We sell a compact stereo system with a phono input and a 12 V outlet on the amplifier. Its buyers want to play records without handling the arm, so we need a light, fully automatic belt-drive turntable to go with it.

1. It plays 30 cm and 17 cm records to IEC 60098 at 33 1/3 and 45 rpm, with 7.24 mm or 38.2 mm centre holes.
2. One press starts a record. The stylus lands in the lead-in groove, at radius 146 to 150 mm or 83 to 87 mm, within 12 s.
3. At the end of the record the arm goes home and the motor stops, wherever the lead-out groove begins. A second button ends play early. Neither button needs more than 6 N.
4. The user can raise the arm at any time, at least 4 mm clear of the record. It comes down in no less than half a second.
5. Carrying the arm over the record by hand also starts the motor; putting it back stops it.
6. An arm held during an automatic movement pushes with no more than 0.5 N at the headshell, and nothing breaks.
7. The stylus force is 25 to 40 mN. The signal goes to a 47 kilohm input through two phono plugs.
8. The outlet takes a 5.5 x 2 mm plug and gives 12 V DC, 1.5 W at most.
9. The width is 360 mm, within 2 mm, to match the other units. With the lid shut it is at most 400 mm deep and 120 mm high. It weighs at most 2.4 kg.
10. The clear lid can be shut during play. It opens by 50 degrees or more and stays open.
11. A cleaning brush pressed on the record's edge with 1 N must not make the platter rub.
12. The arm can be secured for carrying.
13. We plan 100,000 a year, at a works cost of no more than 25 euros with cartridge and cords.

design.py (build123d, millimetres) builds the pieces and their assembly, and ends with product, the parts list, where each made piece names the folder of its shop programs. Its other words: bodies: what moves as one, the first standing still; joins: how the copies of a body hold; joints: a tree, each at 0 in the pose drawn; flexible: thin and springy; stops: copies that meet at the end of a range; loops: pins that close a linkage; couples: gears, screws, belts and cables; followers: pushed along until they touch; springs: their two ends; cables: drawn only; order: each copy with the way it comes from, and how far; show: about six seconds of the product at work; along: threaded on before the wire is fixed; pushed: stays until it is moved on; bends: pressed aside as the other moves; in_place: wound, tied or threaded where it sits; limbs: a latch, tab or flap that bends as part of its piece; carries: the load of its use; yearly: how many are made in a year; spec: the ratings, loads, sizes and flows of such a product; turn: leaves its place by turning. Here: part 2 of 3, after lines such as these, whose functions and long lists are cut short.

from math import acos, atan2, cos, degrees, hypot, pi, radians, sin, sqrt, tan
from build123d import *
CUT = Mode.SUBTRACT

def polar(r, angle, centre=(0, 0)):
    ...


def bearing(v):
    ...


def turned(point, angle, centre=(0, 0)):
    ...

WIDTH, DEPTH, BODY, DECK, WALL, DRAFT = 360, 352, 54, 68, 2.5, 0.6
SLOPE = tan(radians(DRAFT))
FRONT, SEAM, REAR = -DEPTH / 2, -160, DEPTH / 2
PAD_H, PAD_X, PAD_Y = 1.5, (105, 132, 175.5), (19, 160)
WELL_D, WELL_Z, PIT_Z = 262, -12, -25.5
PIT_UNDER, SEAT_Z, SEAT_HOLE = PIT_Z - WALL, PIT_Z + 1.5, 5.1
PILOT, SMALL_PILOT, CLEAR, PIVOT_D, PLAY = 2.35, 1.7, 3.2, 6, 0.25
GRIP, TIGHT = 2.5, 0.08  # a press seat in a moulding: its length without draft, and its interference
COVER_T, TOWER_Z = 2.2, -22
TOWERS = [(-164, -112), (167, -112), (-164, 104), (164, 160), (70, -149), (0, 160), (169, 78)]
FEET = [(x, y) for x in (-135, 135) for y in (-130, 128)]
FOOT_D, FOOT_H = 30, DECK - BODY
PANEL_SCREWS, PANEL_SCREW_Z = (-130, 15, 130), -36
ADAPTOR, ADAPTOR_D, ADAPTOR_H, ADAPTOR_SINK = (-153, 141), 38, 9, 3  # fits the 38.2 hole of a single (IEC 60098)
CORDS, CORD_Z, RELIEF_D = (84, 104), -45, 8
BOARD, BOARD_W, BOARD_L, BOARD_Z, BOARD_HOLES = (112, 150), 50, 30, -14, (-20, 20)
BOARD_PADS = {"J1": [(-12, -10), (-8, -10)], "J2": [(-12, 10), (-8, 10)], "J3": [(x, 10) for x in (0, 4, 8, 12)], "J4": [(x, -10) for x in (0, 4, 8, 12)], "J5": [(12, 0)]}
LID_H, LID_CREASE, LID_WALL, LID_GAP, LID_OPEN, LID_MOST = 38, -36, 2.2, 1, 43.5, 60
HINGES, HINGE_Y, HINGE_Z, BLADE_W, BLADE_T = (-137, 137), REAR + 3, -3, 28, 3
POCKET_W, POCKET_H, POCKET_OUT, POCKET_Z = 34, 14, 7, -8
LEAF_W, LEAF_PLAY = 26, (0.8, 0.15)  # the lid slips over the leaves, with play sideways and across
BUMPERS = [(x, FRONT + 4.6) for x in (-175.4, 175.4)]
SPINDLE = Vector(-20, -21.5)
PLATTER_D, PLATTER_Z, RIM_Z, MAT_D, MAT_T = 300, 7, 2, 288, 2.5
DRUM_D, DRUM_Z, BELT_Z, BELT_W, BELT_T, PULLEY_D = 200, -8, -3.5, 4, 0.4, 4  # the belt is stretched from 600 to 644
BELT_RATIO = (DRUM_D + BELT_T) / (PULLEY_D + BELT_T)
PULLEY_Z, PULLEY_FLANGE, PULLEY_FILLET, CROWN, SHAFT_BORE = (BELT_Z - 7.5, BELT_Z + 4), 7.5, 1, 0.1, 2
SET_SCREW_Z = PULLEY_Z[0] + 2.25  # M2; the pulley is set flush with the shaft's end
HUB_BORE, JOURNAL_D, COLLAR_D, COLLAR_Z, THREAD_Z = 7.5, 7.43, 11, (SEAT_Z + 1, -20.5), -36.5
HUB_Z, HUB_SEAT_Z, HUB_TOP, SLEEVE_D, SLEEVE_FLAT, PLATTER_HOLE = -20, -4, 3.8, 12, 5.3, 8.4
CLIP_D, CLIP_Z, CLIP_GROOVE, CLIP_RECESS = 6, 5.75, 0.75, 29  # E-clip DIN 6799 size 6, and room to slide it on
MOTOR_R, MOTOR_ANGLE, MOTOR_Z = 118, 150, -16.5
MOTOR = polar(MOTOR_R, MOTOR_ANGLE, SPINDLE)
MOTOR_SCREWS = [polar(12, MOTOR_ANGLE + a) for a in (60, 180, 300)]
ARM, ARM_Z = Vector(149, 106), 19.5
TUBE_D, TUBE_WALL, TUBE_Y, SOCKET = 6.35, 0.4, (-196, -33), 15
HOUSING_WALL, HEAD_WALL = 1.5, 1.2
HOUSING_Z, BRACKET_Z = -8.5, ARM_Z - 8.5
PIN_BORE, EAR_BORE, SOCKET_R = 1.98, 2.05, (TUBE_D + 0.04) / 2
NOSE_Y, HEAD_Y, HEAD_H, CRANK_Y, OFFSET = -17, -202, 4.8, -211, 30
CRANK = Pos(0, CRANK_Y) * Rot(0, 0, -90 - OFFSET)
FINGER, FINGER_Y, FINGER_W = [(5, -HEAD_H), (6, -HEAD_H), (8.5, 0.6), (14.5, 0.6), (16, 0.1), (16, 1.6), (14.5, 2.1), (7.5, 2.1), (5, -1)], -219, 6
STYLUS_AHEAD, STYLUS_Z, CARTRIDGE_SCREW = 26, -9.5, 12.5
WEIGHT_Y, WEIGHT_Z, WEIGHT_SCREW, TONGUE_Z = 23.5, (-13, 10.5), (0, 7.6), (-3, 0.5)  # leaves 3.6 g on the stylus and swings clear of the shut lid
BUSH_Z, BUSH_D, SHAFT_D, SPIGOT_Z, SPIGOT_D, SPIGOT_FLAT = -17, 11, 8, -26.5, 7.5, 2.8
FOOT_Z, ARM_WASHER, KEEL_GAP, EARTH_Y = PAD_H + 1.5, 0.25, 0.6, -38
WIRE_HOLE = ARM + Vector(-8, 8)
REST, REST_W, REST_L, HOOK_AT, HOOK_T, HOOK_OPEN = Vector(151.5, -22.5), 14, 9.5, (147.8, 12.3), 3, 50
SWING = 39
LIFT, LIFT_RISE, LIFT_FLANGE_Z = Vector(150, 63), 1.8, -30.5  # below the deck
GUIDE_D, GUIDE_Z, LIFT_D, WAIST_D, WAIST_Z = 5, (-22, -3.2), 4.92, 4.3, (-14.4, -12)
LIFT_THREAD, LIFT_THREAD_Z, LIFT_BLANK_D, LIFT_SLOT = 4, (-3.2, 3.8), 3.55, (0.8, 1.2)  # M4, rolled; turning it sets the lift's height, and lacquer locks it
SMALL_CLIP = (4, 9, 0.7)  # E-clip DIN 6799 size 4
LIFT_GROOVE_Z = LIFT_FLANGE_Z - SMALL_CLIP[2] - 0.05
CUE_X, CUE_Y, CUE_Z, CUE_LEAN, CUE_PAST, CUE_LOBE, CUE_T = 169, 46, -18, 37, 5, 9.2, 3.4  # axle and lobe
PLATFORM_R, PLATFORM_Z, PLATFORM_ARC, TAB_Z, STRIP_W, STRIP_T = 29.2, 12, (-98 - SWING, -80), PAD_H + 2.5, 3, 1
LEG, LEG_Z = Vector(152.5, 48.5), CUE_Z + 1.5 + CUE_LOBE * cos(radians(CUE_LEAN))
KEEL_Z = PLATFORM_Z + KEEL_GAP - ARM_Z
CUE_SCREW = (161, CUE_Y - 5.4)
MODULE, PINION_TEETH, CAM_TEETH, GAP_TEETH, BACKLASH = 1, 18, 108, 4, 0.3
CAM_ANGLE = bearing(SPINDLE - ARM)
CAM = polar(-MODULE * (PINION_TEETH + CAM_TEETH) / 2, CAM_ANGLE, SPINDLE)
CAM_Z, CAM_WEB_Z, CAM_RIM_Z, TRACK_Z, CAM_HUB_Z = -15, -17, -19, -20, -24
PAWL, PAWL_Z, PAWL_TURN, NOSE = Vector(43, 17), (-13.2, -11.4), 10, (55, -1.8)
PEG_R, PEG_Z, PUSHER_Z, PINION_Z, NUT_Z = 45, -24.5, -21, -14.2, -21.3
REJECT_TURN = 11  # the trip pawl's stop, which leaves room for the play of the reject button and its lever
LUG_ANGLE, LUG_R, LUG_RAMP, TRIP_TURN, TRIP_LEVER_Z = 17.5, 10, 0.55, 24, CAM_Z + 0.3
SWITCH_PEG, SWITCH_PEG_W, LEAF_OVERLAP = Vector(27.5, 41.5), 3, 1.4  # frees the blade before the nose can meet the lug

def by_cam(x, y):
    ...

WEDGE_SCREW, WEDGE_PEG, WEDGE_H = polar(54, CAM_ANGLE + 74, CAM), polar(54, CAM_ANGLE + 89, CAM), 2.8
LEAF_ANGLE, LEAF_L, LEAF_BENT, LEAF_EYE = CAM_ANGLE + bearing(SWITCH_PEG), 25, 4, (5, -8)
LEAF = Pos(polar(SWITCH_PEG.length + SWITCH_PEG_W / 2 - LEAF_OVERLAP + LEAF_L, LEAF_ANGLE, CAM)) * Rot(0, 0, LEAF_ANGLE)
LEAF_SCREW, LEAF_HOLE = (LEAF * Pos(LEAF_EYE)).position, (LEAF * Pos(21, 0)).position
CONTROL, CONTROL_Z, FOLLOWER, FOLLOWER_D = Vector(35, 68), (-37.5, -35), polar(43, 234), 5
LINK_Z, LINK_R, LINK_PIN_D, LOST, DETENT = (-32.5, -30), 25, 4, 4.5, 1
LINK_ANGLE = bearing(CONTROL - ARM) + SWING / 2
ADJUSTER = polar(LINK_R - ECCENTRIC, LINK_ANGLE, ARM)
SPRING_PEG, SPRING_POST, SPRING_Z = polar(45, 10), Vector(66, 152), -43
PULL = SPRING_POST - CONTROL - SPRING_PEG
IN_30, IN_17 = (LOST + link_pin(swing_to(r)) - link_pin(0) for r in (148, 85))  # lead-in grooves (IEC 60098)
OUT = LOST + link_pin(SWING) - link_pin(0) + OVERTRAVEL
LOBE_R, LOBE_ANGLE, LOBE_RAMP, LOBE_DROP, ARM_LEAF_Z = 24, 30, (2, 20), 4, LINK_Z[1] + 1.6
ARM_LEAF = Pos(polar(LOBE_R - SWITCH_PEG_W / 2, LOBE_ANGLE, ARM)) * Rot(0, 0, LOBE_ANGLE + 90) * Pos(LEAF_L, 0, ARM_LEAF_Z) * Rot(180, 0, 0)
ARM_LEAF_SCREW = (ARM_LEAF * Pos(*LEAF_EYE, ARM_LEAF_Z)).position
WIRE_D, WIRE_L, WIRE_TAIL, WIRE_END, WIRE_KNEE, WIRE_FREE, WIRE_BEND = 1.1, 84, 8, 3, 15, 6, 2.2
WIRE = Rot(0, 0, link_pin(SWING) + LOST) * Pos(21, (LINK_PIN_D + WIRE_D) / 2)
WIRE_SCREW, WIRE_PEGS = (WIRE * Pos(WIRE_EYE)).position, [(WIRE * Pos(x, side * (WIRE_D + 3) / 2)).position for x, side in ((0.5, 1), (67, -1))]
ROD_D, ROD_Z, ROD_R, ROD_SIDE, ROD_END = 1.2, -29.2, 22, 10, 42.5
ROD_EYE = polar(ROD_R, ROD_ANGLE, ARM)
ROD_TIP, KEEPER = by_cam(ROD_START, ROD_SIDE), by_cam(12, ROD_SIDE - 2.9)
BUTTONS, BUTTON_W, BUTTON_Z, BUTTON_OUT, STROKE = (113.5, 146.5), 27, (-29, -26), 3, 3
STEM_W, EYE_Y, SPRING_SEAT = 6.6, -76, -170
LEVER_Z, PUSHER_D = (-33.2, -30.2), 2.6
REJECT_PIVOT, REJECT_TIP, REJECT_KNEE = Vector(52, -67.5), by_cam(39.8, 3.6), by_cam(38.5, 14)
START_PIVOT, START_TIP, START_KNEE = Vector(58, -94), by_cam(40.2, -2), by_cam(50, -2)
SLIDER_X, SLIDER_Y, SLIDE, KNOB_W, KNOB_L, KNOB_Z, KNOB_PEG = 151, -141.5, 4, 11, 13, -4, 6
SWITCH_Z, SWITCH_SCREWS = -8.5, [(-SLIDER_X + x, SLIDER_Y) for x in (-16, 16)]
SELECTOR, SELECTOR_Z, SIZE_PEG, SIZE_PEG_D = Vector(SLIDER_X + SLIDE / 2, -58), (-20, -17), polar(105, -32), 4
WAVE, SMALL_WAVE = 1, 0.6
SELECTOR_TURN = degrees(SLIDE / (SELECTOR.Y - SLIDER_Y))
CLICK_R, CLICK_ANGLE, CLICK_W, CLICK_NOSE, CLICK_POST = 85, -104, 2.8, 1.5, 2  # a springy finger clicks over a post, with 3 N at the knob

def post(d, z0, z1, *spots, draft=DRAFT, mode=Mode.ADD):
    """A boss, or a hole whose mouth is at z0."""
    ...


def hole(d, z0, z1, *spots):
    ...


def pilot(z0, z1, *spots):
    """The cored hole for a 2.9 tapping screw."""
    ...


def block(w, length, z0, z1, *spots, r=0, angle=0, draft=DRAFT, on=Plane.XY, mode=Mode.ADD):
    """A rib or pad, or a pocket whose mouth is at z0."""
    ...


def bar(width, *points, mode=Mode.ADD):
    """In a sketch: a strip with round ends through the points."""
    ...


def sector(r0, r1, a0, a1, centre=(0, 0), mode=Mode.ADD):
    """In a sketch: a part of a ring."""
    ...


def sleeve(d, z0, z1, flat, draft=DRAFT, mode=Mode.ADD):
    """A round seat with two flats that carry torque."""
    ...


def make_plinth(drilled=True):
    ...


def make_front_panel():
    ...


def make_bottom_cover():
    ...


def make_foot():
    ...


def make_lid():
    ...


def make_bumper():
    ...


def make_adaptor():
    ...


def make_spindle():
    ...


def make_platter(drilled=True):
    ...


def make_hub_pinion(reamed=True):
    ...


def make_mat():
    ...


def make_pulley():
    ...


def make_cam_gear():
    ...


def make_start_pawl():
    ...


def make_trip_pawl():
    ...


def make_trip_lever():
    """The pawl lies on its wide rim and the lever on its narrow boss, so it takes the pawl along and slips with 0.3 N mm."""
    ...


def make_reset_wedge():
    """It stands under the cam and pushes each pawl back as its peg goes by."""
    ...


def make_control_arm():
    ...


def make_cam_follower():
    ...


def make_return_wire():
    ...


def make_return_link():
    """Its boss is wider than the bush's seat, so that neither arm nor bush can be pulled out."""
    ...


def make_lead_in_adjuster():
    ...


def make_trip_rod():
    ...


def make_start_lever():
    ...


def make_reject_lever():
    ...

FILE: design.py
def make_button():
    """Drawn from the panel's face."""
    seat, stop, eye = SPRING_SEAT - FRONT, SEAM - FRONT - STROKE, EYE_Y - FRONT
    with BuildPart() as button:
        with BuildSketch(Plane.XY.offset(BUTTON_Z[0])) as outline:
            half = [(BUTTON_W / 2, -BUTTON_OUT), (BUTTON_W / 2, WALL), (BUTTON_W / 2 + 2, WALL), (BUTTON_W / 2 + 2, seat), (10, seat), (10, stop), (6.5, stop), (6.5, seat),
                    (STEM_W / 2, seat), (STEM_W / 2, eye + 3.5)]  # behind the panel
            Polygon(*half, *[(-x, y) for x, y in half[::-1]], align=None)
            fillet(outline.vertices().group_by(Axis.Y)[0], 1)
            bar(2.8, (-0.7, eye), (0.7, eye), mode=CUT)
        extrude(amount=BUTTON_Z[1] - BUTTON_Z[0])
        chamfer(button.edges().group_by(Axis.Z)[-1].sort_by(Axis.Y)[0], 0.6)
    return button.part

def make_knob():
    with BuildPart() as knob:
        block(KNOB_W + 2 * SLIDE + 1, 20, KNOB_Z, -WALL - 0.2, r=1)
        block(KNOB_W, KNOB_L, -WALL - 0.2, 4.5, r=1, draft=3)
        fillet(knob.edges().group_by(Axis.Z)[-1], 0.5)
        block(KNOB_PEG + 0.5, KNOB_PEG + 0.5, KNOB_Z, 2.5 - GRIP, mode=CUT)
        block(KNOB_PEG - TIGHT, KNOB_PEG - TIGHT, 2.5 - GRIP, 2.5, draft=0, mode=CUT)
    return knob.part


def make_size_selector():
    low, top = SELECTOR_Z
    knob = (0, SLIDER_Y - SELECTOR.Y)
    small = CONTROL + turned(SIZE_PEG, IN_17) - SELECTOR
    large = turned(CONTROL + turned(SIZE_PEG, IN_30) - SELECTOR, SELECTOR_TURN)
    far, near, side = small.length + SIZE_PEG_D / 2, large.length + SIZE_PEG_D / 2, bearing(small) - 5.5
    with BuildPart() as selector:
        with BuildSketch(Plane.XY.offset(low)):
            bar(10, knob, (0, 0))
            bar(8, (0, 0), polar(far + 3, side))
            Circle(7.5)
            # Two steps stop the control arm's peg: the far one for 17 cm, the near one for 30 cm
            sector(far, far + 7, side, bearing(large) + 4)
            sector(near, far + 1, bearing(large) - 0.9, bearing(large) + 4)
            sector(CLICK_R, CLICK_R + CLICK_W, CLICK_ANGLE - 1, -90)
            with Locations(polar(CLICK_R, CLICK_ANGLE)):
                Circle(CLICK_NOSE)
        extrude(amount=top - low)
        block(KNOB_PEG + 0.6, KNOB_PEG + 0.6, top, 2.5 - GRIP, knob)
        block(KNOB_PEG, KNOB_PEG, 2.5 - GRIP, 2.5, knob, draft=0)
        post(3.8, low, 0.5, knob, mode=CUT)
        hole(PIVOT_D + 0.2, low, top)
    return selector.part


def make_arm_bush():
    with BuildPart() as bush:
        post(14, PAD_H, FOOT_Z - ARM_WASHER)
        post(BUSH_D + TIGHT, PAD_H, PAD_H - GRIP, draft=0)
        post(BUSH_D, PAD_H - GRIP, BUSH_Z)
        post(SHAFT_D + 0.2, FOOT_Z - ARM_WASHER, BUSH_Z, mode=CUT)
    return bush.part


def make_arm_bracket(drilled=True):
    foot, plate = FOOT_Z, BRACKET_Z
    with BuildPart() as bracket:
        block(40.4, 6.4, plate, plate + 2.5)
        block(2.6, 6.3, plate + 2.5, ARM_Z + 3, (-18.85, 0), (18.85, 0))
        post(10.4, plate, foot)
        post(SHAFT_D, foot, BUSH_Z - 0.3)
        sleeve(SPIGOT_D, BUSH_Z - 0.3, SPIGOT_Z + 0.1, SPIGOT_FLAT)
        post(4.6, plate + 2.5, -13, mode=CUT)
        pilot(SPIGOT_Z, -12.9)
        if drilled:
            with Locations((0, 0, ARM_Z)):
                Cylinder(EAR_BORE / 2, 42, rotation=(0, 90, 0), mode=CUT)
    return bracket.part


def housing_form(inset):
    """The arm housing's outer form or its room."""
    low = HOUSING_Z
    with BuildPart(mode=Mode.PRIVATE) as form:
        with BuildSketch(Plane.XZ):
            Polygon((inset - 23.5, low), (23.5 - inset, low), (21.5 - inset, 8 - inset), (inset - 21.5, 8 - inset), align=None)
        extrude(amount=12, both=True)
        block(50, 21 - 2 * inset, low, 9, draft=1, mode=Mode.INTERSECT)
        block(28 - 2 * inset, 22 - 2 * inset, low, 8.5 - inset, draft=1)
        block(18 - 2 * inset, -NOSE_Y - 2 * inset, low, 7 - inset, (0, NOSE_Y / 2), draft=1)
        block(15 - 2 * inset, 22, low, 5 - inset, (0, 11), draft=1)
        block(22.4 - 2 * inset, 15.8 - 2 * inset, low, 12.5 - inset, (0, WEIGHT_Y), r=3 - inset)
    return form.part


def make_arm_housing(drilled=True):
    mouth = TUBE_Y[1] - SOCKET
    with BuildPart() as housing:
        add(housing_form(0))
        with BuildSketch(Plane.XY):
            Polygon((0, NOSE_Y + 1), (0, mouth), (4.3, mouth), (4.4, mouth + 6), (5, mouth + 6), (6, NOSE_Y + 1), align=None)
        revolve(axis=Axis.Y)
        # The keel that lies on the lift platform and takes the earth screw
        block(5, 3, -NOSE_Y - 1, 2.5 - EARTH_Y, (0, KEEL_Z + 1.38), on=Plane.XZ)
        add(housing_form(HOUSING_WALL), mode=CUT)
        with BuildSketch(Plane.XY):
            Polygon((0, NOSE_Y + 2), (0, mouth), (SOCKET_R + SOCKET * SLOPE, mouth), (SOCKET_R, TUBE_Y[1]), (2.7, TUBE_Y[1]), (2.5, NOSE_Y + 2), align=None)
        revolve(axis=Axis.Y, mode=CUT)
        # Boss for the weight and cheeks for the bracket
        post(6, 7.5, TONGUE_Z[1], WEIGHT_SCREW)
        pilot(TONGUE_Z[1], 7.4, WEIGHT_SCREW)
        block(1.3, 5, 6.5, -3, (-20.85, 0), (20.85, 0))
        if drilled:
            Cylinder(PIN_BORE / 2, 50, rotation=(0, 90, 0), mode=CUT)
            hole(SMALL_PILOT, HOUSING_Z, 0, (0, EARTH_Y))
    return housing.part


def make_counterweight():
    with BuildPart() as weight:
        block(18.8, 12.2, *WEIGHT_Z, (0, WEIGHT_Y), r=1.5, draft=0)
        block(10, 17, *TONGUE_Z, (0, 12), r=1, draft=0)
        block(10, 9, WEIGHT_Z[0], TONGUE_Z[0], (0, 16), draft=0)
        hole(CLEAR, *TONGUE_Z, WEIGHT_SCREW)
    return weight.part


def make_arm_tube():
    with BuildPart() as tube:
        with BuildSketch(Plane.XZ.offset(-TUBE_Y[1])):
            Circle(TUBE_D / 2)
            Circle(TUBE_D / 2 - TUBE_WALL, mode=CUT)
        extrude(amount=TUBE_Y[1] - TUBE_Y[0])
        hole(SMALL_PILOT, -TUBE_D, 0, (0, EARTH_Y))  # the earth screw cuts its thread through the anodising
    return tube.part

def head_form(inset):
    """The headshell's outer form or its room."""
    crank = Plane(CRANK)
    with BuildPart(mode=Mode.PRIVATE) as form:
        block(38.3 - 2 * inset, 12 - 2 * inset, -HEAD_H, HEAD_H - inset, (19.85, 0), on=crank, draft=1)
        with BuildSketch(Plane(CRANK * Plane.XZ.location)):
            Polygon((30, HEAD_H - inset), (40, HEAD_H - 2.5 - inset), (40, HEAD_H), (30, HEAD_H + 1), align=None)
        extrude(amount=7, both=True, mode=CUT)
        block(11 - 2 * inset, 26 - 2 * inset, -HEAD_H, HEAD_H - inset, (0, HEAD_Y - 13), draft=1)
    return form.part


def make_headshell():
    mouth = TUBE_Y[0] + SOCKET
    with BuildPart() as head:
        add(head_form(0))
        with BuildSketch(Plane.XY):
            Polygon((0, HEAD_Y - 1), (4.55, HEAD_Y - 1), (4.3, mouth), (0, mouth), align=None)
        revolve(axis=Axis.Y)
        with BuildSketch(Plane.XZ.offset(-FINGER_Y)):
            Polygon(*FINGER, align=None)
        extrude(amount=FINGER_W / 2, both=True)
        block(5, 12.7, -HEAD_H, HEAD_H, (14, 0), on=Plane(CRANK), draft=1)
        add(head_form(HEAD_WALL), mode=CUT)
        with BuildSketch(Plane.XY):
            Polygon((0, HEAD_Y - 2), (2.5, HEAD_Y - 2), (2.7, TUBE_Y[0]), (SOCKET_R, TUBE_Y[0]), (SOCKET_R + SOCKET * SLOPE, mouth), (0, mouth), align=None)
        revolve(axis=Axis.Y, mode=CUT)
        block(3, 1.4, HEAD_H, HEAD_H - 0.3, *[(2.6, HEAD_Y - 5 - 4.5 * k) for k in range(4)], draft=10, mode=CUT)
        screw = (CRANK * Pos(CARTRIDGE_SCREW, 0)).position
        post(4.8, HEAD_H - 1, -2, screw)
        hole(SMALL_PILOT, -2, HEAD_H - 1, screw)
    return head.part


def make_lift_platform(tapped=True):
    start, end = PLATFORM_ARC
    with BuildPart() as platform:
        with BuildSketch(Plane(ARM - LIFT, x_dir=polar(1, start), z_dir=polar(1, start - 90))):
            with Locations((PLATFORM_R, PAD_H)):
                Trapezoid(STRIP_W + 0.3, PLATFORM_Z - STRIP_T - PAD_H, 89.2, align=(Align.CENTER, Align.MIN))
        revolve(axis=Axis(ARM - LIFT, (0, 0, 1)), revolution_arc=end - start)
        block(9, 34.5, PAD_H, TAB_Z, (0.4, -2.7), r=1)
        # The leg for the cue lever and the boss for the shaft's thread
        block(2.6, 9.3, PAD_H, LEG_Z, LEG - LIFT)
        post(7.8, PAD_H, GUIDE_Z[1] + 0.7)
        hole(LIFT_THREAD if tapped else 3.1, GUIDE_Z[1], TAB_Z)
    return platform.part


def make_lift_strip():
    """Rubber on the platform: it brakes the lifted arm, which so stays where it is put."""
    with BuildPart() as strip:
        with BuildSketch():
            sector(PLATFORM_R - STRIP_W / 2, PLATFORM_R + STRIP_W / 2, *PLATFORM_ARC)
        extrude(amount=STRIP_T)
    return strip.part


def make_lift_shaft():
    r, (start, top), foot = LIFT_D / 2, LIFT_THREAD_Z, CONTROL_Z[1]
    steps = [(LIFT_D, foot + r, LIFT_GROOVE_Z), (SMALL_CLIP[0], LIFT_GROOVE_Z, LIFT_FLANGE_Z), (LIFT_D, LIFT_FLANGE_Z, WAIST_Z[0]), (WAIST_D, *WAIST_Z),
             (LIFT_D, WAIST_Z[1], start - 1), (LIFT_BLANK_D, start - 1, start), (LIFT_THREAD, start, top)]
    with BuildPart() as shaft:
        with BuildSketch(Plane.XZ):
            with BuildLine():
                Polyline(*[(d / 2, z) for d, *ends in steps for z in ends], (0, top), (0, foot))
                RadiusArc((0, foot), (r, foot + r), -r)
            make_face()
        revolve(axis=Axis.Z)
        block(5, LIFT_SLOT[0], top, top - LIFT_SLOT[1], draft=0, mode=CUT)
    return shaft.part


def make_cue_lever():
    """Drawn upright on its axle, which lies along x."""
    lobe_x = LEG.X - CUE_X
    with BuildPart() as cue:
        with Locations((-5.6, 0, 0)):
            Cylinder(2, 25, rotation=(0, 90, 0))
        with BuildSketch(Plane.YZ):
            bar(CUE_T, (0, 0), (0, 29), (-1.5, 29))
        extrude(amount=4.2, both=True)
        with BuildSketch(Plane.YZ.offset(lobe_x)):
            bar(3, (0, 0), (0, CUE_LOBE))
        extrude(amount=1.5, both=True)
    return cue.part


def make_arm_rest():
    cradle = ARM.X - REST.X
    with BuildPart() as rest:
        block(REST_W, REST_L, 0, ARM_Z + 1, r=1, draft=1)
        with BuildSketch(Plane.XZ):
            bar(TUBE_D + 0.1, (cradle, ARM_Z + 0.05), (cradle, ARM_Z + 9))
            # The inner flank slopes, so that an arm that comes down short slides home
            foot = polar((TUBE_D + 0.1) / 2, 240, (cradle, ARM_Z + 0.05))
            Polygon(foot, (cradle, ARM_Z + 6), polar(8, 150, foot), align=None)
        extrude(amount=REST_L, both=True, mode=CUT)
        # The open hook's stop, a pilot, a locating pin and the pilot for the hook's screw
        block(2, 4, 0, HOOK_AT[1] - 2.93, (HOOK_AT[0] - REST.X + 7, -REST_L / 2 - 0.8))
        pilot(0, 14.5)
        for x, top in ((-3.9, HOOK_AT[1] - 2.5), (3.9, ARM_Z - 1.5)):
            block(2.2, REST_L - 3.6, 0, top, (x, 0), mode=CUT)
        post(1.6, 0, -2, (-6, 0), draft=0)
        with Locations((HOOK_AT[0] - REST.X, -1.4, HOOK_AT[1])):
            Cylinder(SMALL_PILOT / 2, 8, rotation=(90, 0, 0), mode=CUT)
    return rest.part


def make_arm_hook():
    """Drawn flat. Its roof is round about its screw, which lies under the tube, so no pull on the arm can turn it open."""
    roof = hypot(ARM.X - HOOK_AT[0], ARM_Z - HOOK_AT[1]) + TUBE_D / 2 + 0.1
    with BuildPart() as hook:
        with BuildSketch():
            sector(roof, roof + 2.6, 40, 110)
            bar(3, (0, 0), polar(roof + 1.1, 40))
            Circle(3)
            Circle(1.2, mode=CUT)
        extrude(amount=HOOK_T)
    return hook.part


def make_cord_board():
    with BuildPart() as board:
        block(BOARD_W, BOARD_L, 0, 1.6, draft=0)
        hole(3.2, 0, 1.6, *[(x, 0) for x in BOARD_HOLES])
    return board.part


# Springs: wire, outside diameter, active coils, free length, fitted length
BUTTON_SPRING = (0.6, 9.1, 4.5, 12.8, SEAM - SPRING_SEAT)
LIFT_SPRING = (0.4, 6.6, 9, 10.5, GUIDE_Z[0] - LIFT_FLANGE_Z)
PAWL_SPRING = (0.25, 4, 3.5, 4.3, round(CAM_RIM_Z - NUT_Z, 1))
CONTROL_SPRING = (0.6, 7, 36, 35, round(PULL.length - 3.4, 1))


def spring(wire, outer, coils, free, fitted):
    with BuildPart() as coil:
        post(outer, 0, fitted, draft=0)
        hole(outer - 2 * wire, 0, fitted)
    return coil.part


def make_button_spring():
    return spring(*BUTTON_SPRING)


def make_lift_spring():
    return spring(*LIFT_SPRING)


def make_pawl_spring():
    return spring(*PAWL_SPRING)


def make_control_spring():
    return spring(*CONTROL_SPRING)


# Bought parts
def turned_part(*steps, bore=0):
    """Steps of (diameter, from, to) along z."""
    with BuildPart() as part:
        for d, z0, z1 in steps:
            post(d, z0, z1, draft=0)
        if bore:
            hole(bore, -99, 99)
    return part.part


def screw(d, length, head, high, flange=0, point=True):
    with BuildPart() as part:
        post(d, 0, (0.8 * d if point else 0) - length, draft=0)
        if point:
            post(d, 0.8 * d - length, -length, draft=26)
        if flange:
            post(flange, 0, 0.8, draft=0)
        post(head, 0, high, draft=0)
        fillet(part.edges().sort_by(Axis.Z)[-1], high / 2.5)
        for angle in (0, 90):
            block(head / 2, head / 8, high, high / 2, angle=angle, draft=0, mode=CUT)
    return part.part


def make_nut():
    with BuildPart() as nut:
        with BuildSketch():
            RegularPolygon(4, 6, major_radius=False)
        extrude(amount=4.7)
        hole(5, 0, 4.7)
    return nut.part


def clip(groove, outside, thick):
    with BuildPart() as part:
        add(turned_part((outside, 0, thick), bore=groove))
        block(outside, 0.88 * groove, 0, thick, (outside / 2, 0), draft=0, mode=CUT)
    return part.part


def make_belt():
    lean = degrees(acos((DRUM_D - PULLEY_D) / 2 / MOTOR_R))
    with BuildPart() as belt:
        with BuildSketch():
            for grow, mode in ((BELT_T, Mode.ADD), (0, CUT)):
                with BuildLine():
                    drum = CenterArc((0, 0), DRUM_D / 2 + grow, lean, 360 - 2 * lean)
                    pulley = CenterArc((MOTOR_R, 0), PULLEY_D / 2 + grow, -lean, 2 * lean)
                    Line(drum @ 0, pulley @ 1)
                    Line(drum @ 1, pulley @ 0)
                make_face(mode=mode)
        extrude(amount=BELT_W / 2, both=True)
    return belt.part


def make_motor():
    with BuildPart() as motor:
        post(33, 0, -25, draft=0)
        post(6, 0, 2, draft=0)
        block(14, 6, -22, -23.5, (0, -18), draft=0)
        hole(2.05, 2, -20)
        hole(2.5, 0, -5, *MOTOR_SCREWS)
    return motor.part


def make_hinge_base():
    with BuildPart() as base:
        block(BLADE_W, BLADE_T + TIGHT, 0, POCKET_Z - 14 - HINGE_Z, draft=0)
        chamfer(base.edges().group_by(Axis.Z)[0], 0.8)
        Cylinder(3.2, BLADE_W, rotation=(0, 90, 0))
        block(14.2, 8, -3.5, 4, draft=0, mode=CUT)
        Cylinder(1.2, BLADE_W, rotation=(0, 90, 0))
    return base.part


def make_hinge_leaf():
    rim = LID_GAP - HINGE_Z
    top, back = rim + POCKET_H, BLADE_T / 2 - POCKET_H * SLOPE
    with BuildPart() as leaf:
        block(LEAF_W, BLADE_T, rim, top, r=0.6)
        chamfer(leaf.edges().group_by(Axis.Z)[-1], 0.4)
        # Between two slits a thin tongue, whose barb snaps over the lid's pocket
        block(2, 4, rim + 2, top, (-6, 0), (6, 0), draft=0, mode=CUT)
        block(10, 3, rim + 2, top, (0, -1.6), draft=0, mode=CUT)
        with BuildSketch(Plane.YZ):
            Polygon((-0.1, top - 1), (back, top - 1), (back, top + 0.05), (back + 0.6, top + 0.05), (back - 0.3, top + 1.8), (-0.1, top + 1.8), align=None)
        extrude(amount=5, both=True)
        block(BLADE_W + 2, 5, rim, rim - 0.7, draft=0)
        block(14, BLADE_T, 0, rim, draft=0)
        Cylinder(3.2, 14, rotation=(0, 90, 0))
        block(14, 1.5, 0, 4.8, (0, -2.25), on=Plane.XY.rotated((LID_MOST - 180, 0, 0)), draft=0)
        Cylinder(1.19, 14, rotation=(0, 90, 0), mode=CUT)
    return leaf.part


def make_speed_switch():
    with BuildPart() as switch:
        block(39, 12, 0, -0.8, draft=0)
        block(22, 12, 0, -8, draft=0)
        block(1.6, 0.5, -8, -12, *[(x, y) for x in (-6, 0, 6) for y in (-3, 3)], draft=0)
        block(KNOB_PEG + SLIDE + 4, KNOB_PEG + 2.1, -1, -4, draft=0, mode=CUT)
        block(KNOB_PEG + SLIDE, KNOB_PEG + 0.1, 0, -1, draft=0, mode=CUT)
        hole(3.2, 0, -1, *[(x + SLIDER_X, 0) for x, _ in SWITCH_SCREWS])
    return switch.part


def make_switch_slider():
    with BuildPart() as slider:
        block(KNOB_PEG, KNOB_PEG, -2, 2.5 - SWITCH_Z, draft=0)
        block(KNOB_PEG + 4, KNOB_PEG + 2, -1.05, -3.95, draft=0)
    return slider.part


def make_leaf_switch():
    """Its contact stands where the freed blade meets it."""
    contact = SWITCH_PEG_W / 2 - 15 * tan(radians(LEAF_BENT))
    with BuildPart() as switch:
        block(10, 6, 0, 5, (5, 0), draft=0)
        block(10, 9, 0, 2, (5, -7), draft=0)
        block(16, 0.3, 1.4, 4.2, (-8, contact - 0.95), draft=0)
        block(1.5, 0.8, 2, 3.6, (-14.25, contact - 0.4), draft=0)
        block(5, 0.3, 1, 3.4, (12.5, -2), (12.5, 2), draft=0)
        hole(2.4, 0, 2, LEAF_EYE)
    return switch.part


def make_leaf_blade():
    with BuildPart() as blade:
        block(LEAF_L, 0.3, 1.4, 4.2, (-LEAF_L / 2, SWITCH_PEG_W / 2 + 0.15), draft=0)
    return blade.part


def make_earth_lug():
    with BuildPart() as lug:
        with BuildSketch():
            bar(2, (0, 0), (-5, 0))
            Circle(2.3)
            Circle(1.2, mode=CUT)
        extrude(amount=-0.3)
    return lug.part


def make_cartridge():
    with BuildPart() as cartridge:
        block(16, 9, -7.5, 2.4, (25, 0), draft=0)
        block(9, 7, -3.2, -2, (13, 0), draft=0)
        block(2, 0.8, 0, 0.8, *[(16, y) for y in (-3.8, -2.8, 2.8, 3.8)], draft=0)
        post(1.2, -7.5, STYLUS_Z, (STYLUS_AHEAD, 0), draft=15)
        hole(2.4, -3.2, -2, (CARTRIDGE_SCREW, 0))
    return cartridge.part


def at(spot, z=0, turn=0):
    """A place on the player, with the height from the deck."""
    return Pos(Vector(spot) + Vector(0, 0, DECK + z)) * Rot(0, 0, turn)


def xyz(spot, z=0):
    return [round(v, 3) for v in at(spot, z).position]


DOWN, BACK, FORWARD = Rot(180, 0, 0), Rot(-90, 0, 0), Rot(90, 0, 0)
HOME, TONEARM, CAM_PLACE = at((0, 0)), at(ARM, ARM_Z), at(CAM, 0, CAM_ANGLE)
LID_HINGE = at((0, HINGE_Y), HINGE_Z) * Rot(-LID_OPEN, 0, 0)
LID = LID_HINGE * Pos(0, -HINGE_Y, LID_GAP - HINGE_Z)
HOOK_Y = REST.Y - REST_L / 2 + HOOK_AT[1] * tan(radians(1)) - 0.05
SPRING_HOOK = CONTROL + SPRING_PEG + PULL.normalized() * 1.65
LEAVES = [at((0, 0), WELL_Z) * LEAF, HOME * ARM_LEAF]
EARTH = Pos(0, EARTH_Y, KEEL_Z + 0.09)
PLUGS = [(CORDS[0] - 30, REAR + 45), (CORDS[1] - 10, REAR + 45), (CORDS[1] + 10, REAR + 45)]

if __name__ == "__main__":
    tapping, short_tapping, small_tapping = screw(2.9, 9.5, 5.5, 2.4), screw(2.9, 6.5, 5.5, 2.4), screw(2.2, 6.5, 4.2, 1.8)
    thin_tapping, washer_screw, long_washer_screw = screw(2.2, 9.5, 4.2, 1.8), screw(2.9, 8, 5.5, 2.6, flange=12), screw(2.9, 12, 5.5, 2.6, flange=12)
    motor_screw = screw(2.5, 10, 8, 1.8, point=False) + turned_part((3.2, 0, MOTOR_Z - WELL_Z - 2))
    grommet, wave_washer = turned_part((8, 2, 0), (5.5, 0, -WALL), (8, -WALL, MOTOR_Z - WELL_Z), bore=3.2), turned_part((12, 0, WAVE), bore=6.4)
    relief = turned_part((11, -1.5, 0), (RELIEF_D, 0, WALL + 0.2), (11, WALL + 0.2, 6), bore=3.2)
    pawl_spring, push_nut, phono_plug = make_pawl_spring(), turned_part((6, 0, -0.4), bore=2 - TIGHT), turned_part((11, 0, 24), (8.3, 24, 30), (3.2, 30, 38))
    foot, bumper, knob, button, button_spring = make_foot(), make_bumper(), make_knob(), make_button(), make_button_spring()
    hinge_base, hinge_leaf, leaf_switch, leaf_blade = make_hinge_base(), make_hinge_leaf(), make_leaf_switch(), make_leaf_blade()
    assembly = Compound(children=[
        HOME * make_plinth(),  # Plinth-1
        HOME * make_front_panel(),  # Front panel-1
        HOME * make_bottom_cover(),  # Bottom cover-1
        *[Pos(*spot) * foot for spot in FEET],  # Foot
        LID * make_lid(),  # Lid-1
        *[LID * Pos(*spot) * bumper for spot in BUMPERS],  # Bumper
        *[at((x, HINGE_Y), HINGE_Z) * hinge_base for x in HINGES],  # Hinge base
        *[LID_HINGE * Pos(x, 0) * hinge_leaf for x in HINGES],  # Hinge leaf
        at(ADAPTOR, -ADAPTOR_SINK) * make_adaptor(),  # Adaptor-1
        at(SPINDLE) * make_spindle(),  # Spindle-1
        *[at(SPINDLE, z) * turned_part((18, 0, 1), bore=5.2) for z in (SEAT_Z, PIT_UNDER - 1)],  # Spindle washer
        at(SPINDLE, PIT_UNDER - 1.5) * turned_part((10, 0, 0.5), bore=5.3),  # Spring washer-1
        at(SPINDLE, PIT_UNDER - 1.5) * DOWN * make_nut(),  # Spindle nut-1
        at(SPINDLE, COLLAR_Z[1]) * turned_part((12, 0, HUB_Z - COLLAR_Z[1]), bore=7.6),  # Thrust washer-1
        at(SPINDLE, 0, CAM_ANGLE + 180) * make_hub_pinion(),  # Hub pinion-1
        at(SPINDLE, 0, CAM_ANGLE + 180) * make_platter(),  # Platter-1
        at(SPINDLE, CLIP_Z + 0.05) * clip(CLIP_D, 12, 0.7),  # Platter clip-1
        at(SPINDLE, PLATTER_Z) * make_mat(),  # Mat-1
        at(SPINDLE, BELT_Z, MOTOR_ANGLE) * make_belt(),  # Belt-1
        at(MOTOR, MOTOR_Z) * make_motor(),  # Motor-1
        at(MOTOR, MOTOR_Z) * turned_part((SHAFT_BORE - 0.01, -20, PULLEY_Z[1] - MOTOR_Z)),  # Motor shaft-1
        at(MOTOR) * make_pulley(),  # Pulley-1
        at(MOTOR, SET_SCREW_Z) * Pos(SHAFT_BORE / 2 + 2.995, 0) * Rot(0, 90, 0) * turned_part((2, 0, -3)),  # Set screw-1
        *[at(MOTOR + s, WELL_Z) * grommet for s in MOTOR_SCREWS],  # Grommet
        *[at(MOTOR + s, WELL_Z + 2) * motor_screw for s in MOTOR_SCREWS],  # Motor screw
        at((0, 0), PIT_Z) * make_reset_wedge(),  # Reset wedge-1
        CAM_PLACE * make_cam_gear(),  # Cam gear-1
        CAM_PLACE * Pos(PAWL) * make_start_pawl(),  # Start pawl-1
        CAM_PLACE * Rot(0, 0, 180) * Pos(PAWL) * make_trip_pawl(),  # Trip pawl-1
        CAM_PLACE * Rot(0, 0, 180) * Pos(PAWL) * make_trip_lever(),  # Trip lever-1
        *[CAM_PLACE * Pos(0, 0, NUT_Z) * Pos(PAWL * s) * pawl_spring for s in (1, -1)],  # Pawl spring
        *[CAM_PLACE * Pos(0, 0, NUT_Z) * Pos(PAWL * s) * push_nut for s in (1, -1)],  # Push nut
        at(CONTROL) * make_control_arm(),  # Control arm-1
        at(CONTROL + FOLLOWER) * make_cam_follower(),  # Cam follower-1
        at(CONTROL, CONTROL_Z[0] - WIRE_D / 2) * WIRE * make_return_wire(),  # Return wire-1
        at(SPRING_HOOK, SPRING_Z, bearing(PULL)) * Rot(0, 90, 0) * make_control_spring(),  # Control spring-1
        at(ARM) * make_return_link(),  # Return link-1

        at(ADJUSTER, 0, LINK_ANGLE) * make_lead_in_adjuster(),  # Lead-in adjuster-1
        at(ADJUSTER, LINK_Z[0] - SMALL_CLIP[2]) * clip(*SMALL_CLIP),  # Adjuster clip-1
        at(ROD_EYE, ROD_Z, bearing(ROD_TIP - ROD_EYE)) * make_trip_rod(),  # Trip rod-1
        at(START_PIVOT) * make_start_lever(),  # Start lever-1
        at(REJECT_PIVOT) * make_reject_lever(),  # Reject lever-1
        *[at((x, FRONT)) * button for x in BUTTONS],  # Button
        *[at((x, SPRING_SEAT), sum(BUTTON_Z) / 2) * BACK * button_spring for x in BUTTONS],  # Button spring
        *[at((s * (SLIDER_X + SLIDE / 2), SLIDER_Y)) * knob for s in (-1, 1)],  # Knob
        at(SELECTOR) * make_size_selector(),  # Size selector-1
        at(SELECTOR, SELECTOR_Z[0] - WAVE) * wave_washer,  # Wave washer-1
        at(ADJUSTER, LINK_Z[1]) * wave_washer,  # Wave washer-2
        at((-SLIDER_X, SLIDER_Y), SWITCH_Z) * make_speed_switch(),  # Speed switch-1
        at((-SLIDER_X - SLIDE / 2, SLIDER_Y), SWITCH_Z) * make_switch_slider(),  # Speed switch slider-1
        *[place * leaf_switch for place in LEAVES],  # Leaf switch
        *[place * leaf_blade for place in LEAVES],  # Leaf switch blade
        at(ARM) * make_arm_bush(),  # Arm bush-1
        at(ARM, FOOT_Z) * turned_part((12, 0, -ARM_WASHER), bore=SHAFT_D + 0.2),  # Arm washer-1
        at(ARM) * make_arm_bracket(),  # Arm bracket-1
        TONEARM * make_arm_housing(),  # Arm housing-1
        TONEARM * Rot(0, 90, 0) * Pos(0, 0, -22.5) * turned_part((2, 0, 45)),  # Pivot pin-1
        TONEARM * make_counterweight(),  # Counterweight-1
        TONEARM * make_arm_tube(),  # Arm tube-1
        TONEARM * EARTH * make_earth_lug(),  # Earth lug-1
        TONEARM * make_headshell(),  # Headshell-1
        TONEARM * CRANK * make_cartridge(),  # Cartridge-1
        at(LIFT) * make_lift_platform(),  # Lift platform-1
        at(ARM, PLATFORM_Z - STRIP_T) * make_lift_strip(),  # Lift strip-1
        at(LIFT) * make_lift_shaft(),  # Lift shaft-1
        at(LIFT, LIFT_FLANGE_Z - SMALL_CLIP[2], 90) * clip(*SMALL_CLIP),  # Lift clip-1
        at(LIFT, LIFT_FLANGE_Z) * make_lift_spring(),  # Lift spring-1
        at((CUE_X, CUE_Y), CUE_Z) * Rot(-CUE_LEAN, 0, 0) * make_cue_lever(),  # Cue lever-1
        at(REST) * make_arm_rest(),  # Arm rest-1
        at((HOOK_AT[0], HOOK_Y), HOOK_AT[1]) * FORWARD * make_arm_hook(),  # Arm hook-1
        at((HOOK_AT[0], HOOK_Y - HOOK_T), HOOK_AT[1]) * FORWARD * turned_part((5, 0, SMALL_WAVE), bore=2.4),  # Small wave washer-1
        at(BOARD, BOARD_Z) * DOWN * make_cord_board(),  # Cord board-1
        *[at((x, REAR - WALL - 0.2), CORD_Z) * BACK * relief for x in CORDS],  # Strain relief
        Pos(*PLUGS[0], 5) * BACK * turned_part((10, 0, 26), (5.5, 26, 36), bore=2),  # Power plug-1
        *[Pos(*spot, 5.5) * BACK * phono_plug for spot in PLUGS[1:]],  # Phono plug
        at(CAM, CAM_Z + 0.2) * washer_screw,  # Washer screw-1
        at(CONTROL, CONTROL_Z[0] - 0.15) * DOWN * washer_screw,  # Washer screw-2
        *[at(spot, LEVER_Z[0] - 0.15) * DOWN * washer_screw for spot in (REJECT_PIVOT, START_PIVOT)],  # Washer screw
        at(SELECTOR, SELECTOR_Z[0] - WAVE) * DOWN * washer_screw,  # Washer screw-5
        at(KEEPER, ROD_Z - ROD_D / 2 - 0.05) * DOWN * washer_screw,  # Washer screw-6
        at(CUE_SCREW, CUE_Z - 2) * DOWN * washer_screw,  # Washer screw-7
        *[Pos(*spot, FOOT_H - 3) * DOWN * long_washer_screw for spot in FEET],  # Long washer screw
        at(CONTROL + FOLLOWER, CONTROL_Z[0]) * DOWN * long_washer_screw,  # Long washer screw-5
        *[at(spot, TOWER_Z - 2) * DOWN * tapping for spot in TOWERS],  # Screw
        *[at((x, SEAM + WALL + 0.2), PANEL_SCREW_Z) * BACK * tapping for x in PANEL_SCREWS],  # Screw
        at(ARM, SPIGOT_Z - 2) * DOWN * tapping,  # Screw-11
        at(REST, -WALL) * DOWN * tapping,  # Screw-12
        TONEARM * Pos(*WEIGHT_SCREW, TONGUE_Z[0]) * DOWN * tapping,  # Screw-13
        *[at((BOARD[0] + x, BOARD[1]), BOARD_Z - 1.6) * DOWN * tapping for x in BOARD_HOLES],  # Screw
        *[at(spot, SWITCH_Z - 0.8) * DOWN * short_tapping for spot in SWITCH_SCREWS],  # Short screw
        at(CONTROL + WIRE_SCREW, CONTROL_Z[0] - WIRE_D) * DOWN * short_tapping,  # Short screw-3
        at(LEAF_SCREW, WELL_Z + 2) * small_tapping,  # Small screw-1
        TONEARM * CRANK * Pos(CARTRIDGE_SCREW, 0, -3.2) * DOWN * small_tapping,  # Small screw-2
        TONEARM * EARTH * Pos(0, 0, -0.3) * DOWN * small_tapping,  # Small screw-3
        at(ARM_LEAF_SCREW, ARM_LEAF_Z - 2) * DOWN * small_tapping,  # Small screw-4
        at((HOOK_AT[0], HOOK_Y - HOOK_T - SMALL_WAVE), HOOK_AT[1]) * FORWARD * thin_tapping,  # Thin screw-1
        at(WEDGE_SCREW, PIT_Z + WEDGE_H) * thin_tapping,  # Thin screw-2
    ])


def made(material, finish, *names):
    return {name: {"folder": name.lower().replace(" ", "_").replace("-", "_"), "material": material, "finish": finish} for name in names}


def copies(name, *numbers):
    return [f"{name}-{n}" for n in numbers]


def put(way, travel, *names):
    return {"put": [n if n[-1].isdigit() or n[0] == "@" else n + "-1" for n in names], "from": list(way), "travel": travel}


def hinge(name, on, spot, z, axis, **more):
    return {"name": name, "type": "hinge", "on": on, "moves": name, "at": xyz(spot, z), "axis": axis, **more}


def slide(name, spot, z, axis, travel, **more):
    return {"name": name, "type": "slide", "on": "frame", "moves": name, "at": xyz(spot, z), "axis": axis, "range": [0, travel], **more}


def lead(d, colour, *points, on_arm=0):
    """A wire through points whose heights are from the deck; the first few may move with the arm."""
    spots = [Vector(p) + Vector(0, 0, DECK) for p in points]
    ways = [((s - a).normalized() if s != a else Vector()) + ((b - s).normalized() if s != b else Vector()) for a, s, b in zip(spots[:1] + spots, spots, spots[1:] + spots[-1:])]
    return {"d": d, "finish": colour + " plastic", "through": [["tilt" if n < on_arm else "frame", list(s), list(w.normalized())] for n, (s, w) in enumerate(zip(spots, ways))]}


def arm_lead(colour, start, end):
    inside = [ARM + Vector(p) + Vector(0, 0, ARM_Z) for p in (*start, (-7, -6, -3), (-8, 6, -4))]
    return lead(0.4, colour, *inside, *[WIRE_HOLE + Vector(p) for p in ((0, 0, 3), (0, 0, -6), (-3, 19, -19), (-11, 26, -23))], *end, on_arm=len(inside))


def pad(name, n):
    x, y = BOARD_PADS[name][n]
    return [(BOARD[0] + x, BOARD[1] - y, BOARD_Z - z) for z in (9, 1.6)]


def motor_tag(x):
    return [MOTOR + Vector(x, y, MOTOR_Z - 22.7) for y in (-30, -21)]


def leaf_tag(side):
    return [(LEAF * Pos(x, side * y, z)).position for x, y, z in ((21, 1, -24), (21, 1, WELL_Z), (15, 2, WELL_Z + 2.2))]


def arm_leaf_tag(side):
    return [(ARM_LEAF * Pos(x, side * 2, z)).position for x, z in ((20, 6), (15, 2.2))]


X, Y, Z, LEFT, AHEAD, BELOW = [1, 0, 0], [0, 1, 0], [0, 0, 1], [-1, 0, 0], [0, -1, 0], [0, 0, -1]
BLACK, GREY, WHITE = "#2a2a2c plastic", "#8d9094 plastic", "#e8e6dc plastic"
UNHOOKED = {"hook": HOOK_OPEN}
CYCLE = 180 * CAM_TEETH / PINION_TEETH * BELT_RATIO
SPEED_SWITCH, LEAF_SWITCH = "slide switch DPDT 50 V 0.3 A", "leaf switch, normally closed with 0.2 N, 16 V 0.5 A"
DRIVE, HINGE = "DC motor 12 V 1 W, 1520 and 2050 rpm, with built-in regulator and three-hole flange", "dust-cover torque hinge 0.4 N m with stop"

product = {
    "name": "Fully automatic belt-drive turntable",
    "yearly": 100000,
    "pieces": {
        **made("HIPS", "#45474b plastic", "Plinth", "Front panel", "Bottom cover"),
        **made("PS", "clear", "Lid"),
        **made("ABS", GREY, "Platter", "Button", "Knob", "Adaptor", "Cue lever"),
        **made("ABS", BLACK, "Arm housing", "Arm bracket", "Headshell", "Arm rest", "Arm hook", "Size selector", "Start lever", "Reject lever"),
        **made("acetal (POM)", WHITE, "Hub pinion", "Cam gear", "Control arm", "Return link", "Arm bush", "Start pawl", "Trip pawl"),
        **made("PA6", WHITE, "Cam follower", "Lead-in adjuster", "Reset wedge", "Trip lever"),
        **made("rubber NR", "black rubber", "Mat", "Foot", "Bumper", "Lift strip"),
        **made("cold-heading steel C10C", "nickel", "Spindle"),
        "Lift shaft": {"folder": "lift_shaft", "material": "cold-heading steel C10C", "finish": "nickel",
                       "threads": [{"male": True, "d": LIFT_THREAD, "pitch": 0.7, "from": [0, 0, LIFT_THREAD_Z[0]], "to": [0, 0, LIFT_THREAD_Z[1]]}]},
        "Lift platform": {"folder": "lift_platform", "material": "ABS", "finish": BLACK,
                          "threads": [{"male": False, "d": LIFT_THREAD, "pitch": 0.7, "from": [0, 0, GUIDE_Z[1] + 0.7], "to": [0, 0, TAB_Z]}]},
        "Return wire": {"folder": "return_wire", "material": "spring steel", "finish": "steel", "flexible": True},
        "Pulley": {"folder": "pulley", "material": "brass C360", "finish": "brass",
                   "threads": [{"male": False, "d": 2, "pitch": 0.4, "from": [PULLEY_FLANGE / 2, 0, SET_SCREW_Z], "to": [SHAFT_BORE / 2, 0, SET_SCREW_Z]}]},
        **made("aluminium 6063-T6", "aluminium", "Arm tube"),
        **made("sintered steel", "blackened steel", "Counterweight"),
        **made("stainless steel 304", "stainless steel", "Trip rod"),
        **made("spring steel", "steel", "Button spring", "Lift spring", "Control spring", "Pawl spring"),
        **made("FR4", "green plastic", "Cord board"),
        "Screw": {"bought": "TAPPING 2.9x9.5"},
        "Short screw": {"bought": "TAPPING 2.9x6.5"},
        "Small screw": {"bought": "TAPPING 2.2x6.5"},
        "Thin screw": {"bought": "TAPPING 2.2x9.5"},
        "Motor screw": {"bought": "motor shoulder screw M2.5 x 3.5 with locking patch, shoulder 3.2 x 6.5, head 8", "material": "steel", "finish": "zinc steel",
                        "threads": [{"male": True, "d": 2.5, "pitch": 0.45, "from": [0, 0, -6.5], "to": [0, 0, -10]}]},
        **{name: {"bought": f"washer-head tapping screw 2.9 x {length}, flange 12", "material": "steel", "finish": "zinc steel",
                  "threads": [{"male": True, "d": 2.9, "pitch": -1.3, "from": [0, 0, 0], "to": [0, 0, -length]}]} for name, length in (("Washer screw", 8), ("Long washer screw", 12))},
        "Set screw": {"bought": "ISO4026 M2x3"},
        "Spindle washer": {"bought": "flat washer 5.2 x 18 x 1", "material": "steel", "finish": "zinc steel"},
        "Spring washer": {"bought": "DIN137 M5"},
        "Spindle nut": {"bought": "ISO4032 M5"},
        "Platter clip": {"bought": "DIN6799 6"},
        "Adjuster clip": {"bought": "DIN6799 4"},
        "Lift clip": {"bought": "DIN6799 4"},
        "Wave washer": {"bought": "wave washer 6.4 x 12 x 0.15, 10 N at 1 mm", "material": "spring steel", "finish": "blackened steel"},
        "Small wave washer": {"bought": "wave washer 2.4 x 5 x 0.1, 4 N at 0.6 mm", "material": "spring steel", "finish": "blackened steel"},
        "Pivot pin": {"bought": "pin 2 x 45, one end knurled over 2.5", "material": "stainless steel", "finish": "steel"},
        "Thrust washer": {"bought": "thrust washer 7.6 x 12 x 0.5", "material": "PTFE", "finish": WHITE},
        "Arm washer": {"bought": "thrust washer 8.2 x 12 x 0.25", "material": "PTFE", "finish": WHITE},
        "Earth lug": {"bought": "solder lug for a 2.2 screw", "material": "brass", "finish": "brass"},
        "Push nut": {"bought": "toothed push nut for a 2 mm shaft", "material": "spring steel", "finish": "blackened steel"},
        "Belt": {"bought": "flat turntable belt 4 x 0.4, 600 round", "material": "rubber CR", "finish": "black rubber"},
        "Grommet": {"bought": "motor grommet for a 5.5 hole, 7.4 high before it is squeezed", "material": "rubber", "finish": "black rubber"},
        "Strain relief": {"bought": "cord clamp strain-relief bush for 3 mm cord", "material": "PA6", "finish": BLACK},
        "Motor": {"bought": DRIVE, "material": "steel", "finish": "zinc steel", "grams": 55,
                  "threads": [{"male": False, "d": 2.5, "pitch": 0.45, "from": [s.X, s.Y, 0], "to": [s.X, s.Y, -5]} for s in MOTOR_SCREWS]},
        "Motor shaft": {"bought": DRIVE, "material": "steel", "finish": "steel"},
        "Hinge base": {"bought": HINGE, "material": "acetal (POM)", "finish": BLACK},
        "Hinge leaf": {"bought": HINGE, "material": "acetal (POM)", "finish": BLACK},
        "Speed switch": {"bought": SPEED_SWITCH, "material": "steel", "finish": "zinc steel", "grams": 5},
        "Speed switch slider": {"bought": SPEED_SWITCH, "material": "PA6", "finish": BLACK},
        "Leaf switch": {"bought": LEAF_SWITCH, "material": "PA6", "finish": BLACK},
        "Leaf switch blade": {"bought": LEAF_SWITCH, "material": "phosphor bronze", "finish": "brass", "flexible": True},
        "Cartridge": {"bought": "moving-magnet stereo cartridge 2.5 mV with diamond stylus, one-screw mount", "material": "ABS", "finish": GREY, "grams": 3},
        "Power plug": {"bought": "DC barrel plug 5.5 x 2, 12 V, moulded on its cord", "material": "PVC", "finish": BLACK},
        "Phono plug": {"bought": "phono plug, moulded on its cord", "material": "PVC", "finish": BLACK},
    },
    "bodies": {
        "frame": ["Plinth-1"],
        "lid": ["Lid-1", *copies("Bumper", 1, 2), *copies("Hinge leaf", 1, 2)],
        "motor": ["Motor shaft-1", "Pulley-1", "Set screw-1"],
        "platter": ["Platter-1", "Hub pinion-1", "Mat-1"],
        "cam": ["Cam gear-1"],
        "start pawl": ["Start pawl-1", "Push nut-1"],
        "trip lever": ["Trip lever-1"],
        "trip pawl": ["Trip pawl-1", "Push nut-2"],
        "leaf": ["Leaf switch blade-1"],
        "arm leaf": ["Leaf switch blade-2"],
        "control": ["Control arm-1", "Cam follower-1", "Long washer screw-5", "Return wire-1", "Short screw-3"],
        "lift": ["Lift platform-1", "Lift strip-1", "Lift shaft-1", "Lift clip-1"],
        "swing": ["Arm bracket-1", "Return link-1", "Wave washer-2", "Screw-11"],
        "adjuster": ["Lead-in adjuster-1", "Adjuster clip-1"],
        "tilt": ["Arm housing-1", "Pivot pin-1", "Counterweight-1", "Screw-13", "Arm tube-1", "Headshell-1", "Cartridge-1", "Earth lug-1", *copies("Small screw", 2, 3)],
        "rod": ["Trip rod-1"],
        "reject": ["Button-1"],
        "start": ["Button-2"],
        "reject lever": ["Reject lever-1"],
        "start lever": ["Start lever-1"],
        "speed": ["Speed switch slider-1", "Knob-1"],
        "size": ["Size selector-1", "Knob-2"],
        "cue": ["Cue lever-1"],
        "hook": ["Arm hook-1"],
    },
    "joins": [
        # Where two mouldings are pressed together, the fit only takes out play. The hinges' torque cocks their blades; the platter lies under
        # its clip, the bush under the bracket that the link holds down, each knob's flange under the deck and each strain relief over a tongue of the cover.
        *[[f"{a}-{n}", b, "press"] for a, b in (("Hinge base", "Plinth-1"), ("Bumper", "Lid-1"), ("Strain relief", "Plinth-1")) for n in (1, 2)],
        *[[f"{a}-1", f"{b}-1", "press"] for a, b in (("Hub pinion", "Platter"), ("Arm bush", "Plinth"), ("Pivot pin", "Arm housing"), ("Knob", "Speed switch slider"))],
        *[[f"Hinge leaf-{n}", "Lid-1", "snap"] for n in (1, 2)],
        ["Knob-2", "Size selector-1", "press"],
        ["Arm tube-1", "Arm housing-1", "glue"], ["Arm tube-1", "Headshell-1", "glue"], ["Lift strip-1", "Lift platform-1", "glue"],
        ["Push nut-1", "Start pawl-1", "press"], ["Push nut-2", "Trip pawl-1", "press"],
        ["Mat-1", "Platter-1", "rests"], ["Adaptor-1", "Plinth-1", "rests"],
    ],

    "joints": [
        hinge("lid", "frame", (HINGES[0], HINGE_Y), HINGE_Z, LEFT, range=[-LID_OPEN, LID_MOST - LID_OPEN], holds_by=["Hinge base-1", "Hinge leaf-1"]),
        hinge("motor", "frame", MOTOR, MOTOR_Z, BELOW, after=UNHOOKED),
        hinge("platter", "frame", SPINDLE, 0, BELOW),
        hinge("cam", "frame", CAM, CAM_RIM_Z, Z),
        hinge("start pawl", "cam", by_cam(PAWL.X, PAWL.Y), CAM_WEB_Z, Z, range=[0, PAWL_TURN], holds_by=["Pawl spring-1", "Cam gear-1"]),
        hinge("trip lever", "cam", by_cam(-PAWL.X, -PAWL.Y), CAM_Z + 0.8, Z, range=[0, TRIP_TURN], holds_by=["Trip lever-1", "Trip pawl-1"]),
        hinge("trip pawl", "cam", by_cam(-PAWL.X, -PAWL.Y), CAM_WEB_Z, Z, range=[0, REJECT_TURN], holds_by=["Pawl spring-2", "Cam gear-1"]),
        hinge("leaf", "frame", (LEAF * Pos(0, 1.65)).position, WELL_Z + 3, Z, range=[-20, LEAF_BENT], flexes="Leaf switch blade-1"),
        hinge("arm leaf", "frame", (ARM_LEAF * Pos(0, 1.65, 3)).position, 0, BELOW, range=[-2, LEAF_BENT], flexes="Leaf switch blade-2"),
        hinge("control", "frame", CONTROL, CONTROL_Z[1], Z, range=[-OUT - 0.2, IN_17]),  # with the selector at 30 cm it ends at IN_30
        slide("lift", LIFT, 0, Z, LIFT_RISE + 0.1),
        hinge("swing", "frame", ARM, 0, BELOW, range=[0, SWING]),  # once lifted; from the rest to a radius of 47
        hinge("tilt", "swing", ARM, ARM_Z, LEFT, range=[0, 9]),  # 0 is on the rest; off it the arm sinks until the stylus bears
        hinge("adjuster", "swing", ADJUSTER, LINK_Z[1] - 1, Z, holds_by=["Wave washer-2", "Lead-in adjuster-1"]),
        hinge("rod", "swing", ROD_EYE, LINK_Z[1] - 1, Z),
        slide("reject", (BUTTONS[0], FRONT), BUTTON_Z[1], Y, STROKE),
        slide("start", (BUTTONS[1], FRONT), BUTTON_Z[1], Y, STROKE),
        hinge("reject lever", "frame", REJECT_PIVOT, LEVER_Z[1], Z, range=[0, degrees(STROKE / (BUTTONS[0] - REJECT_PIVOT.X))]),
        hinge("start lever", "frame", START_PIVOT, LEVER_Z[1], Z, range=[0, degrees(STROKE / (BUTTONS[1] - START_PIVOT.X))]),
        slide("speed", (-SLIDER_X, SLIDER_Y), SWITCH_Z, X, SLIDE, holds_by=["Speed switch-1", "Speed switch slider-1"]),
        hinge("size", "frame", SELECTOR, SELECTOR_Z[1], BELOW, range=[0, SELECTOR_TURN], holds_by=["Plinth-1", "Size selector-1"]),  # from 17 to 30 cm
        hinge("cue", "frame", (CUE_X, CUE_Y), CUE_Z, X, range=[0, CUE_LEAN + CUE_PAST], after=UNHOOKED),  # stays up past its dead centre
        hinge("hook", "frame", (HOOK_AT[0], HOOK_Y), HOOK_AT[1], Y, range=[0, HOOK_OPEN], holds_by=["Small wave washer-1", "Arm hook-1"]),
    ],
    "limbs": [{"name": "click", "of": "Size selector-1", "box": [[-25, -90, SELECTOR_Z[0] - 1], [-5.5, -79, SELECTOR_Z[1] + 1]],
               "at": xyz(SELECTOR + Vector(-5.5, -CLICK_R - 1), sum(SELECTOR_Z) / 2), "axis": Z, "range": [0, 3]}],
    "bends": [["Return wire-1", "Lead-in adjuster-1"]],
    "stops": [
        *[{"joint": "swing", "at": end, "between": ["Return link-1", "Plinth-1"]} for end in (0, SWING)],
        {"joint": "lid", "at": -LID_OPEN, "between": ["Bumper-1", "Front panel-1"]},
        {"joint": "control", "at": IN_17, "between": ["Control arm-1", "Size selector-1"]},
        *[{"joint": name, "at": end, "between": [f"Button-{n}", other]} for n, name in ((1, "reject"), (2, "start")) for end, other in ((0, "Front panel-1"), (STROKE, "Plinth-1"))],
    ],
